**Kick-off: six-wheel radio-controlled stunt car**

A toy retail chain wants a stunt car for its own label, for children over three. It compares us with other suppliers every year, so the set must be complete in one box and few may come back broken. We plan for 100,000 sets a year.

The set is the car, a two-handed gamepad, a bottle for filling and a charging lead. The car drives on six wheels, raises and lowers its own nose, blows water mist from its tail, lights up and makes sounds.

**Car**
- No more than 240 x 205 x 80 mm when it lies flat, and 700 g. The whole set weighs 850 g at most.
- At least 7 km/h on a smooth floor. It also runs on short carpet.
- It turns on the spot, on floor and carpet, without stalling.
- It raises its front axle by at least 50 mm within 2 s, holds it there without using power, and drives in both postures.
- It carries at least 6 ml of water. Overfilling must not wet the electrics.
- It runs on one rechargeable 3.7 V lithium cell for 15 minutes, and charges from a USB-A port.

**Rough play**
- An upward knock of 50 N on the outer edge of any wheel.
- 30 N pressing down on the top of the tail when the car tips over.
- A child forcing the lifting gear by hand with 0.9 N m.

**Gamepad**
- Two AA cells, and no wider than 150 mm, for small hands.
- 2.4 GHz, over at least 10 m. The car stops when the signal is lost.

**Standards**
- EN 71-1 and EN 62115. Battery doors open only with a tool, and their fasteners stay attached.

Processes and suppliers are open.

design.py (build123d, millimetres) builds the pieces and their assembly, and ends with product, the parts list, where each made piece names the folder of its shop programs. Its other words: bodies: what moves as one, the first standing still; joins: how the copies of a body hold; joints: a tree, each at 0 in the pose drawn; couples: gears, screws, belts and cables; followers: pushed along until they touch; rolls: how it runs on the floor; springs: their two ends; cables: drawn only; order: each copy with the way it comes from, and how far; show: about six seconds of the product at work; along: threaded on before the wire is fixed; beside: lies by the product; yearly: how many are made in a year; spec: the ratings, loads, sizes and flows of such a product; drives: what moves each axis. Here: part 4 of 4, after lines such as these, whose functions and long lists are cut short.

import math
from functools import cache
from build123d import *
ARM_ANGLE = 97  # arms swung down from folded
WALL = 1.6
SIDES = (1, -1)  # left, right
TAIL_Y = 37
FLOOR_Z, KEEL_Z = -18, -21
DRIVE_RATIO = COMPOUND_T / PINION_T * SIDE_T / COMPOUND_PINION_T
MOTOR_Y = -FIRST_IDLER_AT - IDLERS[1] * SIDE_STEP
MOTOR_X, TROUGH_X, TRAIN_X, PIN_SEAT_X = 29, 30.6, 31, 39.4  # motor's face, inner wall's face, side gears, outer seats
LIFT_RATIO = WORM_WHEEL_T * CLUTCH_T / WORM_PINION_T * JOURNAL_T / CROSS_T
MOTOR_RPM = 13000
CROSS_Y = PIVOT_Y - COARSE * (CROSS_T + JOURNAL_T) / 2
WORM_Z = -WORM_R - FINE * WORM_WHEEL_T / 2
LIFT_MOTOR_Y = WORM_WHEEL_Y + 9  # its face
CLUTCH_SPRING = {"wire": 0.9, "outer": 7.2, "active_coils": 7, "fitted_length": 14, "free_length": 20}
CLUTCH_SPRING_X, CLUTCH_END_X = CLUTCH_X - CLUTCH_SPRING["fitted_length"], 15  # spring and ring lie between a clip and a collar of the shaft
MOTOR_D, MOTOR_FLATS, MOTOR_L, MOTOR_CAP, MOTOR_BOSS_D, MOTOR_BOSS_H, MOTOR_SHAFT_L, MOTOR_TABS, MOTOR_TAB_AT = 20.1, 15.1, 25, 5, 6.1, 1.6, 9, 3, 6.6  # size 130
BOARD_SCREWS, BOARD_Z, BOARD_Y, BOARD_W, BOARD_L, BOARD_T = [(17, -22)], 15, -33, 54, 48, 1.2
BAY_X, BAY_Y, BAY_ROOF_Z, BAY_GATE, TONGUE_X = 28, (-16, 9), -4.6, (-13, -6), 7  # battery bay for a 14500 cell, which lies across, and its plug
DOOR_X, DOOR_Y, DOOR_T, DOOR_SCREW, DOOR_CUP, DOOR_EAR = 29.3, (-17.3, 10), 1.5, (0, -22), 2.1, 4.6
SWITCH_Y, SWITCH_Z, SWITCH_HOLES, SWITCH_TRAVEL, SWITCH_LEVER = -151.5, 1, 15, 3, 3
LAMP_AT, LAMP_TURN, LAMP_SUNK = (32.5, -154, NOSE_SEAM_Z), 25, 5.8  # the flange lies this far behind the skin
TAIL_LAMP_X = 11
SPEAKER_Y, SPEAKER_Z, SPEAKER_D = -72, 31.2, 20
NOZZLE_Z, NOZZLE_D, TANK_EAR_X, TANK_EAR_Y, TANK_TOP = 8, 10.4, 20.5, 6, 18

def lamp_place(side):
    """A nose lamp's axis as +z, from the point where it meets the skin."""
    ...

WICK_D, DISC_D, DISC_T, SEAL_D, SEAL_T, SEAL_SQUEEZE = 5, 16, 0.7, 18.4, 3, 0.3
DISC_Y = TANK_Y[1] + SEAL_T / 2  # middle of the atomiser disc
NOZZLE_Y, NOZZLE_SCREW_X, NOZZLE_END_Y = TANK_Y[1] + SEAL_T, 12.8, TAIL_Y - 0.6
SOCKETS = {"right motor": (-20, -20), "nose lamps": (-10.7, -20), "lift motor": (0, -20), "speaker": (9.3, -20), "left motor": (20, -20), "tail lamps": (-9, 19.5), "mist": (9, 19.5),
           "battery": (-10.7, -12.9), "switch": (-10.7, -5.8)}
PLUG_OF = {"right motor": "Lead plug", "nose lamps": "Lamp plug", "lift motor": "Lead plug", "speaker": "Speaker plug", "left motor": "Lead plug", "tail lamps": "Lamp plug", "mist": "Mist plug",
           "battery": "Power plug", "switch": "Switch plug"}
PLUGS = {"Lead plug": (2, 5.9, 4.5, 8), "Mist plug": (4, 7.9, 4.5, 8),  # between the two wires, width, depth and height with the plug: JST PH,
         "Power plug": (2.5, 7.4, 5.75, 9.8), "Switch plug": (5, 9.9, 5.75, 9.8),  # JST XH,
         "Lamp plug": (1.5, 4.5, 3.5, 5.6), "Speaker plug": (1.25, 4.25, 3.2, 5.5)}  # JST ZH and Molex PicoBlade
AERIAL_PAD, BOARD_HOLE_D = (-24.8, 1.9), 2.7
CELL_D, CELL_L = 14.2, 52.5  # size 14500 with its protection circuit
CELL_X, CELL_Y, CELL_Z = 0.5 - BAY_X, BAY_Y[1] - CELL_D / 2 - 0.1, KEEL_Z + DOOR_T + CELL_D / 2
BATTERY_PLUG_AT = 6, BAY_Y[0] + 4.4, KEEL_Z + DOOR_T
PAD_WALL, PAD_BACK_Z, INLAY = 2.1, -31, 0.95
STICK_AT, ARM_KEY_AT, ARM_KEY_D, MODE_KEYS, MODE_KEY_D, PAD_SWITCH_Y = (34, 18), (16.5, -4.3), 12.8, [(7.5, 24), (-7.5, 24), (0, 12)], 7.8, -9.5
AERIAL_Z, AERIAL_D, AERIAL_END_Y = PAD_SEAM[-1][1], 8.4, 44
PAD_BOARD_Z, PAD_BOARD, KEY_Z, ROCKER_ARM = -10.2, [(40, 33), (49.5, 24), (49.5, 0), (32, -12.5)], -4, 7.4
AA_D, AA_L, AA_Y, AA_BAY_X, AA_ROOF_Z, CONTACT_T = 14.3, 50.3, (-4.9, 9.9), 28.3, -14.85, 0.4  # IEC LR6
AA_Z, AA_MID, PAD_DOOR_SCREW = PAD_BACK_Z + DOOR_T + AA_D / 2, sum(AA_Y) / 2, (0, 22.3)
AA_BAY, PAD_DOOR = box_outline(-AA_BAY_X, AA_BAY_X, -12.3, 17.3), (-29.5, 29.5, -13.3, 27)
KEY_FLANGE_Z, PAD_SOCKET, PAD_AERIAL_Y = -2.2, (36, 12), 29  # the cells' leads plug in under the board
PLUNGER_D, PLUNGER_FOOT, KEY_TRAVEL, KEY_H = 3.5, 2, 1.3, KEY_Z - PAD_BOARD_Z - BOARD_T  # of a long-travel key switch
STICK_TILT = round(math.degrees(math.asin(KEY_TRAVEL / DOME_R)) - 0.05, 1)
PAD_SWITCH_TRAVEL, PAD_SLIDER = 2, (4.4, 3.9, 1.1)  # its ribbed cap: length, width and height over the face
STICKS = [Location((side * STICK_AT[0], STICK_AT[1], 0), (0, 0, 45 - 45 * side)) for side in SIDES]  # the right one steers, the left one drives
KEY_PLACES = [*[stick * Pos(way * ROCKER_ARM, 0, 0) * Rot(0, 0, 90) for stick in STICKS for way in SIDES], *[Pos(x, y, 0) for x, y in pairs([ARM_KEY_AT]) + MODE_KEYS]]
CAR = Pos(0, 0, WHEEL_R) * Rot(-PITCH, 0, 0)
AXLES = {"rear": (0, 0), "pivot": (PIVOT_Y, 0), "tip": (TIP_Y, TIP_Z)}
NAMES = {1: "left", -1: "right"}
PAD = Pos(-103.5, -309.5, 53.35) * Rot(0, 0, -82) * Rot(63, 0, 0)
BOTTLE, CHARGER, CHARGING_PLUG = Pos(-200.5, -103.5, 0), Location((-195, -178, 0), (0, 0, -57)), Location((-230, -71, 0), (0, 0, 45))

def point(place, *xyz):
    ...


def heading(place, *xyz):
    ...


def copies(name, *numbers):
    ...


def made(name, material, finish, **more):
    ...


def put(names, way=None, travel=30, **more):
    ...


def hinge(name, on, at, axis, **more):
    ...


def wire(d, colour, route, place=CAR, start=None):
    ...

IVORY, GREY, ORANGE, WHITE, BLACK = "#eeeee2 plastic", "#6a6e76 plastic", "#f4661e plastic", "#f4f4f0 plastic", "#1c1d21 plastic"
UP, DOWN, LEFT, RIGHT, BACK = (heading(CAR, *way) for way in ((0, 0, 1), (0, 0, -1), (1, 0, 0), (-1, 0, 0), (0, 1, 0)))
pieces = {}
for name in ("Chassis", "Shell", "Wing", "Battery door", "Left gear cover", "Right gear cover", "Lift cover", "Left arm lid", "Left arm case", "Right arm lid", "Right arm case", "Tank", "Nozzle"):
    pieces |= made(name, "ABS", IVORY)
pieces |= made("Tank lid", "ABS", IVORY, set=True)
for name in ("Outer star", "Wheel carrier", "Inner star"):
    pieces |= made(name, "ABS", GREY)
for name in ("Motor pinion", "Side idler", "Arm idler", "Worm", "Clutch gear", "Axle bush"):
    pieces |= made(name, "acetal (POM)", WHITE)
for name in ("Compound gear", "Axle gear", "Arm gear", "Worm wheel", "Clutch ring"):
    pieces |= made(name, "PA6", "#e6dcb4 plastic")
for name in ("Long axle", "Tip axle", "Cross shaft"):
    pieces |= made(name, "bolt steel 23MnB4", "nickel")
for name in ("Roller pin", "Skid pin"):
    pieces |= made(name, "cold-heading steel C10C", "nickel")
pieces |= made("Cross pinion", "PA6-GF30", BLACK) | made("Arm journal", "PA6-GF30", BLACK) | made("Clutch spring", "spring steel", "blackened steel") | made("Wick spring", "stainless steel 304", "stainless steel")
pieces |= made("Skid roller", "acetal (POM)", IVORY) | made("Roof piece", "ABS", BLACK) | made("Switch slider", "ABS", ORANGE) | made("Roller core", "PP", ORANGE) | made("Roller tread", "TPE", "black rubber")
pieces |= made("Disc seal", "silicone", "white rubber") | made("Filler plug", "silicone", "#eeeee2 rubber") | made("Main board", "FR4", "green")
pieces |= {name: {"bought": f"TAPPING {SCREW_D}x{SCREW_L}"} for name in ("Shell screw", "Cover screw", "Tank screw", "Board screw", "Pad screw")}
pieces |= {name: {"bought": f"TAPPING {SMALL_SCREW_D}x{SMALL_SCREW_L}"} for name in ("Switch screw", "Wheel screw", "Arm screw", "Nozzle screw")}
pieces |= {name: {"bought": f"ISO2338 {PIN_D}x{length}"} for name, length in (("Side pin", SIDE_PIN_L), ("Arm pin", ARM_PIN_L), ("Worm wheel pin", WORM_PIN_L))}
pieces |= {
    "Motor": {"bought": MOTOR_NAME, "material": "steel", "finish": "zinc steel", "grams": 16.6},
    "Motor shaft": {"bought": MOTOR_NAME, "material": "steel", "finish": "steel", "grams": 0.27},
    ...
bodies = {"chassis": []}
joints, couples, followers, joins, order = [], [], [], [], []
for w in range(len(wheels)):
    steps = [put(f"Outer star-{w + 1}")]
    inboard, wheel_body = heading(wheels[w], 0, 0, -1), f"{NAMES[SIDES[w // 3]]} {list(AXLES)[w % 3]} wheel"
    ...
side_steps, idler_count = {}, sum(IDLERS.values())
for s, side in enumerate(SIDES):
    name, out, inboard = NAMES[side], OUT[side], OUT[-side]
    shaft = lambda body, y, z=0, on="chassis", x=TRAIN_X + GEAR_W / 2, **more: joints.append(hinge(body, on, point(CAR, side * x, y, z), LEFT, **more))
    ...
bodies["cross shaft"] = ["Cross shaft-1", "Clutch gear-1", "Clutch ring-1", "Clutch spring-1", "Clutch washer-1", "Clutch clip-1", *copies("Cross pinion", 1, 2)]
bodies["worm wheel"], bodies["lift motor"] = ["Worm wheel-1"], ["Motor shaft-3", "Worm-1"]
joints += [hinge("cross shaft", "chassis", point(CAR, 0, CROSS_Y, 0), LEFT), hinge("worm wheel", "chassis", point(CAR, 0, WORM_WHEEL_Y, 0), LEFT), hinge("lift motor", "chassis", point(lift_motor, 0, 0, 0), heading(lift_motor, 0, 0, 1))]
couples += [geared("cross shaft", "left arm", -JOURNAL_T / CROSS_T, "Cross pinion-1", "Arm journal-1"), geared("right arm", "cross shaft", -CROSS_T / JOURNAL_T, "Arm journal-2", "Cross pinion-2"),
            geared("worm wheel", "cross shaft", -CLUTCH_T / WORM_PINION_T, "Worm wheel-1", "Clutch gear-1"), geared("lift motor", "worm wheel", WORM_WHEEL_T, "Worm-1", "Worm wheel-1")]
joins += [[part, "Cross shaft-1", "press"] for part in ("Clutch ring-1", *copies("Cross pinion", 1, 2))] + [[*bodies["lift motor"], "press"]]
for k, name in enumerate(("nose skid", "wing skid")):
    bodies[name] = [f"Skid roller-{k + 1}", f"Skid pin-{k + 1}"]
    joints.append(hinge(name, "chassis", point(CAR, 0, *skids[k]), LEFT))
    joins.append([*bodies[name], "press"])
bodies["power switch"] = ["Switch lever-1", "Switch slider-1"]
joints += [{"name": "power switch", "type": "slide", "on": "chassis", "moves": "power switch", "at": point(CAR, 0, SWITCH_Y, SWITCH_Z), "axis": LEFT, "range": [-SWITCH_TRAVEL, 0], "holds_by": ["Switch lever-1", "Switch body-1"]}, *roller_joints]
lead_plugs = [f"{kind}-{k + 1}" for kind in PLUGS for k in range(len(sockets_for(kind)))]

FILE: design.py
joins += [[*bodies["power switch"], "press"], ["Wing-1", "Shell-1", "glue"], ["Roof piece-1", "Shell-1", "glue"], ["Speaker-1", "Shell-1", "glue"], ["Tank lid-1", "Tank-1", "weld"], ["Filler plug-1", "Tank lid-1", "press"], ["Door insert-1", "Chassis-1", "press"],
          ["Battery plug-1", "Battery door-1", "rests"],  # it lies loose in the shut bay, on its leads
          *[[name, "Chassis-1", "glue"] for name in copies("Nose lamp", 1, 2) + copies("Tail lamp", 1, 2)], *[[name, "Main board-1", "solder"] for name in lead_plugs]]

order += [
    {"group": "lift motor", "steps": [put(["Motor-3", "Motor shaft-3"]), put("Worm-1", heading(CAR, 0, -1, 0), 10)]},
    {"group": "worm wheel", "steps": [put("Worm wheel-1"), put("Worm wheel pin-1", LEFT, 18)]},
    {"group": "cross shaft", "steps": [put("Cross shaft-1"), *[put(name, RIGHT, 60) for name in ("Clutch ring-1", "Clutch gear-1", "Clutch spring-1", "Clutch washer-1")], put("Clutch clip-1", UP, 6),
                                       put("Cross pinion-1", LEFT, 10), put("Cross pinion-2", RIGHT, 10)]},
    {"group": "switch", "steps": [put(["Switch body-1", "Switch lever-1"]), put("Switch slider-1", DOWN, 8)]},
    {"group": "main board", "steps": [put("Main board-1"), put(lead_plugs, UP, 10)]},
    {"group": "disc", "steps": [put("Atomiser disc-1"), put("Disc seal-1", BACK, 5)]},
    {"group": "mist unit", "steps": [put("Tank-1"), put("Tank lid-1", UP, 15), put("Wick spring-1", BACK, 35), put("Wick-1", BACK, 25), put("@disc", BACK, 8), put("Nozzle-1", BACK, 8), put(copies("Nozzle screw", 1, 2), BACK, 12), put("Neck ring-1", UP, 6)]},
    {"group": "wing", "steps": [put("Wing-1"), put("Skid roller-2", BACK, 15), put("Skid pin-2", LEFT, 16)]},
    {"group": "shell", "steps": [put("Shell-1"), put("Speaker-1", DOWN, 40), put("@mist unit", DOWN, 35), put(copies("Tank screw", 1, 2), DOWN, 30), put("Roof piece-1", UP, 12), put("Filler plug-1", UP, 8), put("@wing", UP, 15),
                                 put("Skid roller-1", heading(CAR, 0, -1, 0), 15), put("Skid pin-1", LEFT, 16)]},
    # The wheels stand on the bench, and hold axles and arms level until the covers are on. Each gear is laid in on its own, and turns its neighbours into mesh
    put("Chassis-1"), put("Door insert-1", DOWN, 10), *[put(f"@{NAMES[side]} {unit}", UP, 100) for side in SIDES for unit in ("rear axle", "arm")],
    put("@lift motor", UP, 30), put("@worm wheel", UP, 30), put("@cross shaft", UP, 30), *side_steps[1], *side_steps[-1],
    put(["Left gear cover-1", "Right gear cover-1", "Lift cover-1"], UP, 40), put(copies("Cover screw", *range(1, 15)), UP, 30),
    put("@switch", UP, 30), put(copies("Switch screw", 1, 2), UP, 20), put(copies("Nose lamp", 1, 2) + copies("Tail lamp", 1, 2), UP, 20),
    put("@main board", UP, 30), put(copies("Board screw", 1, 2), UP, 20), put("@shell", UP, 45), put(copies("Shell screw", *range(1, 7)), DOWN, 50),
    put(["Cell-1", "Battery plug-1"], DOWN, 25),
    put("Battery door-1", path=[heading(CAR, 0, -2.6, 0), heading(CAR, 0, 0, -20)], turn={"at": point(CAR, 0, DOOR_Y[1], KEEL_Z + DOOR_T), "axis": LEFT, "angle": 8}), put("Door screw-1", DOWN, 12),
]

# One rail: the cell's 3.7 V (5 A rated, cut off at 7) runs through the battery plug and the power switch to the main board, where a regulator makes 3 V (20 mA) for controller and radio.
# Each motor has a DRV8411 with both bridges in parallel, which chops at 1.33 A (0.15 ohm shunt), so a reversal takes no more than a start; 26 AWG pairs.
# The controller reads the three shunts, and drops a motor that has stalled for 1.5 s until its key is let go; the drivers also shut down when hot.
# It also keeps the sum under the 3 A that switch and plugs bear for good: the mist waits while a driver chops, and the wheels get half duty while the arms start.
# That is 2 x 1.33 + 0.27 for sound, lamps and radio = 2.9 A. Should the rule fail, cell and tracks bear the 4.5 A of everything at once.
# Atomiser disc: a transistor and a tapped step-up coil behind a blocking capacitor, 0.3 A; the controller finds the disc's resonance by a fourth shunt, and stops when it runs dry.
# Speaker, nose lamps, tail lamps: a transistor each, on 28 AWG pairs.
# There is no brake, encoder or sensor; the switch cuts all drives, and the controller stops them when the radio link fails. No lead enters an arm.
POWER_D, SIGNAL_D = 1, 0.8


def lead(socket, d, way):
    """A red and a black wire from a socket on the main board; way gives the further points of pole 1 or -1."""
    (x, y), (pitch, _, _, height) = SOCKETS[socket], PLUGS[PLUG_OF[socket]]
    return [wire(d, colour, [(x + pole * pitch / 2, BOARD_Y + y, BOARD_Z + BOARD_T + height), *way(pole)], start=(0, 0, 1)) for pole, colour in zip(SIDES, ("red", "black"))]


tab_x, tab_y, (plug_x, plug_y, plug_z) = MOTOR_X - MOTOR_L - MOTOR_TABS / 2, LIFT_MOTOR_Y + MOTOR_L + MOTOR_TABS, BATTERY_PLUG_AT
gate_x, cell_end = sum(BAY_GATE) / 2, CELL_X + CELL_L
cables = lead("battery", POWER_D, lambda p: [(p - 12.5, -44 + p, 28.6), (p - 17, -38, 26), (p - 15.5, -20, 22), (p - 15, -7.4, 19.5), (p - 12, -7.2, 8), (gate_x + p, -13, 1.5), (gate_x + p, -18, -3.5), (gate_x + p, -17.5, -9), (gate_x + 0.6 * p, -13 - p, -13.5), (plug_x - 11, plug_y - p, plug_z + 3)])
cables += [wire(POWER_D, colour, [(plug_x + 11, plug_y - p, plug_z + 3), (plug_x + 17, plug_y - p, plug_z + 4), (cell_end + 1.6, -6.5, CELL_Z + p), (cell_end + 1.6, -2, CELL_Z + p), (cell_end, CELL_Y, CELL_Z + p)], start=(1, 0, 0))
           for p, colour in zip(SIDES, ("red", "black"))]
cables += lead("switch", POWER_D, lambda p: [(p - 8.5, -41 - p, 28.6), (p - 5.3, -48, 26), (p - 5.3, -59, 20), (p - 3, -85, 15), (p, -114, 18), (p - 1.5, -132, 18), (1.5 * p - 1.5, -146, 14.5), (1.5 * p - 1.5, SWITCH_Y, SWITCH_Z + 8)])
cables += lead("lift motor", POWER_D, lambda p: [(p, -56, 26.6), (p, -60.5, 20), (p, -65, 8), (3 * p, -72, 0), (MOTOR_TAB_AT * p, -79.5, -9), (MOTOR_TAB_AT * p, tab_y, WORM_Z)])
cables += lead("speaker", SIGNAL_D, lambda p: [(9.3 + p, -56, 26.6), (11 + p, -64, 20), (14 + p, -88, 20), (8, -101 - p, 22), (1 - p, -92, 24), (-p, -82, 24.5), (-p, SPEAKER_Y - 6.1, SPEAKER_Z - 3.1)])  # slack to lift the shell
cables += lead("mist", SIGNAL_D, lambda p: [(9 + p, -10.5, 26.5), (8 + p, -7.2, 21), (6 + p, -6.8, 7), (3 + 0.6 * p, -2, 1), (0.6 * p, 8, 0), (0.5 * p, 15, -3), (0.5 * p, 20, -7), (0.5 * p, DISC_Y, -3.5), (0.5 * p, DISC_Y, NOZZLE_Z - DISC_D / 2)])
for side in SIDES:
    upper, lower = [(side * 3, MOTOR_Y - 5, 10), (side * tab_x, MOTOR_Y - 1, MOTOR_TAB_AT + 0.2)], [(side * 1.6, MOTOR_Y - 6.2, 7), (side * 1.1, MOTOR_Y - 5, 1), (side * 1.1, MOTOR_Y - 4, -3), (side * 1.8, MOTOR_Y - 1, -MOTOR_TAB_AT)]
    cables += lead(f"{NAMES[side]} motor", POWER_D, lambda p: [(side * 19 + p, -56, 26.6), (side * 15.5 + p, -59.5, 20), (side * 11, -59 - p * side, 13), (side * 5.5, -53 - p * side, 12), *(upper if p == side else lower)])
    leg = lambda p: (lamp_place(side) * Pos(1.27 * p, 0.25, -LAMP_SUNK - 4.4)).position
    cables += lead("nose lamps", SIGNAL_D, lambda p: [(side - 10.7 + p, -56, 26.6), (2 * side - 10.5 + p, -66, 21), (5 * side - 8 + p, -105, 21), (13 * side - 3 + p, -127, 20), (23 * side + p, -140, 13.5), tuple(leg(p) + (0, 0, 4)), tuple(leg(p))])
    cables += lead("tail lamps", SIGNAL_D, lambda p: [(side - 9 + p, -10.5, 26.5), (2 * side - 11 + p, -7, 21), (7 * side - 5 + p, -6.8, 6), (side * TAIL_LAMP_X + p, 0, 0.6), (side * TAIL_LAMP_X + 1.27 * p, TAIL_Y - WALL - 5.2, 0)])
aerial_x, aerial_y = AERIAL_PAD[0], BOARD_Y + AERIAL_PAD[1]
cables.append(wire(SIGNAL_D, "white", [(aerial_x, aerial_y, BOARD_Z + BOARD_T), (aerial_x - 3, aerial_y - 2, 22), (aerial_x - 7, aerial_y - 24, 25)], start=(0, 0, 1)))  # the aerial: a quarter wave, whose end is free

# The gamepad's rail: two AA cells, 3 V and 30 mA, through its slide switch to controller and radio; nine key switches are the controller's inputs.
tag_x, tag_z, (pad_pitch, _, _, pad_plug_h) = AA_BAY_X - CONTACT_T, AA_Z + AA_D / 2 + 2.6, PLUGS["Lead plug"]
for y, pole, colour in zip(AA_Y, SIDES, ("red", "black")):  # soldered to the tags while the back lies open, and long enough to be plugged in before it is shut
    slack = [(34.5, y - 3, -14.5), (37 + pole, -11, -17), (42, -13 - pole, -21), (47 + pole, -5, -22.5), (48 + pole, 6, -21), (43, 12 + pole, -23.5), (PAD_SOCKET[0] + pole + 1, PAD_SOCKET[1], -22)]
    cables.append(wire(SIGNAL_D, colour, [(tag_x + CONTACT_T, y, tag_z), *slack, (PAD_SOCKET[0] + pole * pad_pitch / 2, PAD_SOCKET[1], PAD_BOARD_Z - pad_plug_h)], PAD, (1, 0, 0)))
cables.append(wire(SIGNAL_D, "blue", [(-tag_x, AA_Y[0], tag_z), (4 - tag_x, AA_MID, tag_z), (-tag_x, AA_Y[1], tag_z)], PAD))
cables.append(wire(SIGNAL_D, "white", [(0, PAD_AERIAL_Y, PAD_BOARD_Z), (0, PAD_AERIAL_Y + 3.4, PAD_BOARD_Z - 1.7), (0, 38, AERIAL_Z - 0.8), (0, AERIAL_END_Y + 3, AERIAL_Z)], PAD, (0, 0.8, -1)))
for p in SIDES:
    ends = [point(CHARGER, -38.5, 0.9 * p, 4.5), (-229.5 + 0.8 * p, -117.5, 2.5), (-236 + 0.9 * p, -96, 1.6), (-237.5 + 0.9 * p, -82.5, 2), point(CHARGING_PLUG, -5, -1.25 * p, 3)]
    cables.append(wire(1.8, "black", ends, Location(), heading(CHARGER, -1, 0, 0)))

# Gamepad, bottle and charging lead
PAD_WHITE, PAD_GREY, FRONT, REAR = "#e8e8e8 plastic", "#75787f plastic", heading(PAD, 0, 0, 1), heading(PAD, 0, 0, -1)
BOTTLE_NAME, CHARGER_NAME = "30 ml dropper bottle with screw spout and cap", "USB charging lead for one lithium cell, 4.2 V, 0.5 A, with JST SM plug"
KEY_NAME, PAD_SWITCH_NAME = "surface-mount key switch, 6 square and 5 high, 1.3 mm travel, 1.6 N, 20 mA", "board slide switch OS102011MS2Q, 0.1 A, 2 mm travel"
for finish, names in {PAD_WHITE: ("Pad front", "Stick rocker", "Stick cap", "Aerial neck"), ORANGE: ("Arm key", "Aerial cap"), PAD_GREY: ("Pad back", "Pad door", "Left grip", "Right grip", "Left surround", "Right surround", "Mode key"), BLACK: ("Pad slider",)}.items():
    for name in names:
        pieces |= made(name, "ABS", finish)
pieces |= made("Pad board", "FR4", "green") | {
    "Pad plug": pieces["Lead plug"],
    "Pad lamp": {"bought": "LED 3", "finish": "red plastic"},
    "AA cell": {"bought": "CELL AA"},
    "Key switch": {"bought": KEY_NAME, "material": "PA6", "finish": "black plastic", "grams": 0.16},
    "Key plunger": {"bought": KEY_NAME, "material": "PA6", "finish": "black plastic", "grams": 0.04},
    "Pad switch": {"bought": PAD_SWITCH_NAME, "material": "PA6", "finish": "black plastic", "grams": 0.35},
    "Pad switch lever": {"bought": PAD_SWITCH_NAME, "material": "PA6", "finish": "black plastic", "grams": 0.03},
    "Plus contact": {"bought": "barbed AA battery contact with pip", "material": "steel", "finish": "nickel", "grams": 0.5},
    "Minus contact": {"bought": "barbed AA battery contact with conical spring, 9 mm free", "material": "steel", "finish": "nickel", "grams": 0.7},
    "Bottle": {"bought": BOTTLE_NAME, "material": "PET", "finish": "clear", "grams": 5},
    "Bottle spout": {"bought": BOTTLE_NAME, "material": "PP", "finish": "#f2f4f8 plastic", "grams": 2.7},
    "Spout cap": {"bought": BOTTLE_NAME, "material": "PP", "finish": "clear", "grams": 0.8},
    "Charger": {"bought": CHARGER_NAME, "material": "ABS", "finish": "black plastic", "grams": 5},
    "USB plug": {"bought": CHARGER_NAME, "material": "steel", "finish": "nickel", "grams": 1.8},
    "Charging plug": {"bought": CHARGER_NAME, "material": "PA6", "finish": "black plastic", "grams": 0.7},
}
inlays, on_pad_board = ["Left grip-1", "Right grip-1", "Left surround-1", "Right surround-1"], [*copies("Key switch", *range(1, len(KEY_PLACES) + 1)), "Pad switch-1", "Pad lamp-1"]
pad_keys, contacts = [*copies("Stick rocker", 1, 2), *copies("Arm key", 1, 2), *copies("Mode key", 1, 2, 3)], [*copies("Plus contact", 1, 2), *copies("Minus contact", 1, 2)]
bottle, charging_lead, pad_screws = ["Bottle-1", "Bottle spout-1", "Spout cap-1"], ["Charger-1", "USB plug-1", "Charging plug-1"], copies("Pad screw", *range(1, 7))
joins += [*[[name, "Pad front-1", "glue"] for name in inlays], *[[name, "Pad board-1", "solder"] for name in on_pad_board], *[[f"Stick cap-{k}", f"Stick rocker-{k}", "glue"] for k in (1, 2)], ["Aerial cap-1", "Aerial neck-1", "glue"],
          ["Pad plug-1", "Pad board-1", "solder"], ["Door insert-2", "Pad back-1", "press"], ["Pad slider-1", "Pad switch lever-1", "press"], *[[name, "Pad back-1", "press"] for name in contacts]]
for k, side in enumerate(SIDES, 1):  # the springs of its two switches centre a stick
    name = f"{NAMES[-side]} stick"
    bodies[name] = [f"Stick rocker-{k}", f"Stick cap-{k}"]
    joints.append(hinge(name, "chassis", point(PAD * STICKS[k - 1], 0, 0, KEY_Z), heading(PAD * STICKS[k - 1], 0, 1, 0), range=[-STICK_TILT, STICK_TILT], holds_by="hand"))
for k, (place, control) in enumerate(zip(KEY_PLACES, [*copies("Stick rocker", 1, 1, 2, 2), *pad_keys[2:]]), 1):
    slide = lambda name, holds_by: {"name": name, "type": "slide", "on": "chassis", "moves": name, "at": point(PAD * place, 0, 0, KEY_Z), "axis": FRONT, "range": [-KEY_TRAVEL, 0], "holds_by": holds_by}
    if control in pad_keys[2:]:
        bodies[f"key {k}"] = [control]
        joints.append(slide(f"key {k}", "hand"))
    bodies[f"plunger {k}"] = [f"Key plunger-{k}"]
    joints.append(slide(f"plunger {k}", [f"Key plunger-{k}", f"Key switch-{k}"]))
    followers.append({"joint": f"plunger {k}", "between": [f"Key plunger-{k}", control], "toward": 1})
bodies["pad switch"] = ["Pad switch lever-1", "Pad slider-1"]
joints.append({"name": "pad switch", "type": "slide", "on": "chassis", "moves": "pad switch", "at": point(PAD, 0, PAD_SWITCH_Y, KEY_Z), "axis": heading(PAD, 1, 0, 0), "range": [-PAD_SWITCH_TRAVEL, 0], "holds_by": ["Pad switch lever-1", "Pad switch-1"]})
order += [
    {"group": "pad board", "steps": [put("Pad board-1"), put(on_pad_board + copies("Key plunger", *range(1, len(KEY_PLACES) + 1)) + ["Pad switch lever-1"], FRONT, 8), put("Pad plug-1", REAR, 10), put("Pad slider-1", FRONT, 6)]},
    {"group": "pad back", "steps": [put("Pad back-1"), put([*contacts, "Door insert-2"], REAR, 22)]},
    {"group": "aerial", "steps": [put("Aerial neck-1"), put("Aerial cap-1", heading(PAD, 0, 1, 0), 6)]},
    {"group": "gamepad", "steps": [put("Pad front-1"), put(inlays, FRONT, 25), put(pad_keys, REAR, 25), put("@pad board", REAR, 25), put("@aerial", REAR, 15), put("@pad back", REAR, 35), put(pad_screws, REAR, 35),
                                   put(copies("AA cell", 1, 2), REAR, 20), put("Pad door-1", turn={"at": point(PAD, 0, PAD_DOOR[2], PAD_BACK_Z + DOOR_T), "axis": heading(PAD, 1, 0, 0), "angle": -10}, path=[heading(PAD, 0, 2.2, 0), heading(PAD, 0, 0, -15)]),
                                   put("Door screw-2", REAR, 12), put(copies("Stick cap", 1, 2), FRONT, 8)]},
    put("@gamepad", [0, 0, 1]), put(bottle, [0, 0, 1]), put(charging_lead, [0, 0, 1]),
]

product = {
    "name": "Six-wheel stunt RC car",
    "yearly": 100000,
    "pieces": pieces,
    "bodies": bodies,
    "joins": joins,
    "joints": joints,
    "couples": couples,
    "followers": followers,
    "springs": [{"copy": "Clutch spring-1", "from": ["cross shaft", point(CAR, CLUTCH_SPRING_X, CROSS_Y, 0)], "to": ["cross shaft", point(CAR, CLUTCH_SPRING_X + CLUTCH_SPRING["fitted_length"], CROSS_Y, 0)]}],
    # The motors give 0.7 mN m at best efficiency; behind their drivers they stall at 3.3. 75% reaches the wheels and 33% the arms.
    # The arms need 0.06 N m as drawn and 0.28 for the moment of leaving the flat; a half-spent cell (3.2 V) and a train of only 23% still give 0.36
    "drives": [*[{"joint": f"{NAMES[side]} rear wheel", "by": [f"Motor-{s + 1}", f"Motor shaft-{s + 1}"], "rated": 0.0077, "peak": 0.036, "speed": round(6 * MOTOR_RPM / DRIVE_RATIO)} for s, side in enumerate(SIDES)],
               {"joint": "left arm", "by": ["Motor-3", "Motor shaft-3"], "rated": 0.127, "peak": 0.6, "speed": round(6 * MOTOR_RPM / LIFT_RATIO)}],
    "rolls": {"along": [0, -1, 0], "wheels": [[f"{NAMES[SIDES[w // 3]]} {list(AXLES)[w % 3]} wheel", *copies("Roller tread", *range(8 * w + 1, 8 * w + 9))] for w in (0, 3)], "driven_by": "left rear wheel"},
    "beside": ["Pad front-1", "Pad back-1", *bottle, *charging_lead],
    "cables": cables,
    "order": order,
    "show": [{"light": True, "seconds": 0.3}, {"move": {"left rear wheel": -270}, "seconds": 1.2}, {"move": {"left rear wheel": 0}, "seconds": 1.2}, {"move": {"left arm": ARM_ANGLE - 360}, "seconds": 1.7}, {"move": {"left arm": 0}, "seconds": 1.7}],
    "spec": {"grams": 730, "volts": 3.7,
             "loads": [{"on": "Wheel carrier-3", "newtons": 50, "way": [0, 0, 1]}, {"on": "Skid roller-2", "newtons": 30, "way": DOWN}, {"joint": "left arm", "newton_metres": 0.9}],
             "flows": [{"of": "air", "bar": 0, "in": point(CAR, 0, NOZZLE_Y + 0.5, NOZZLE_Z), "out": point(CAR, 0, NOZZLE_END_Y - 0.5, NOZZLE_Z), "bore": 4}]},  # the mist's way out
}
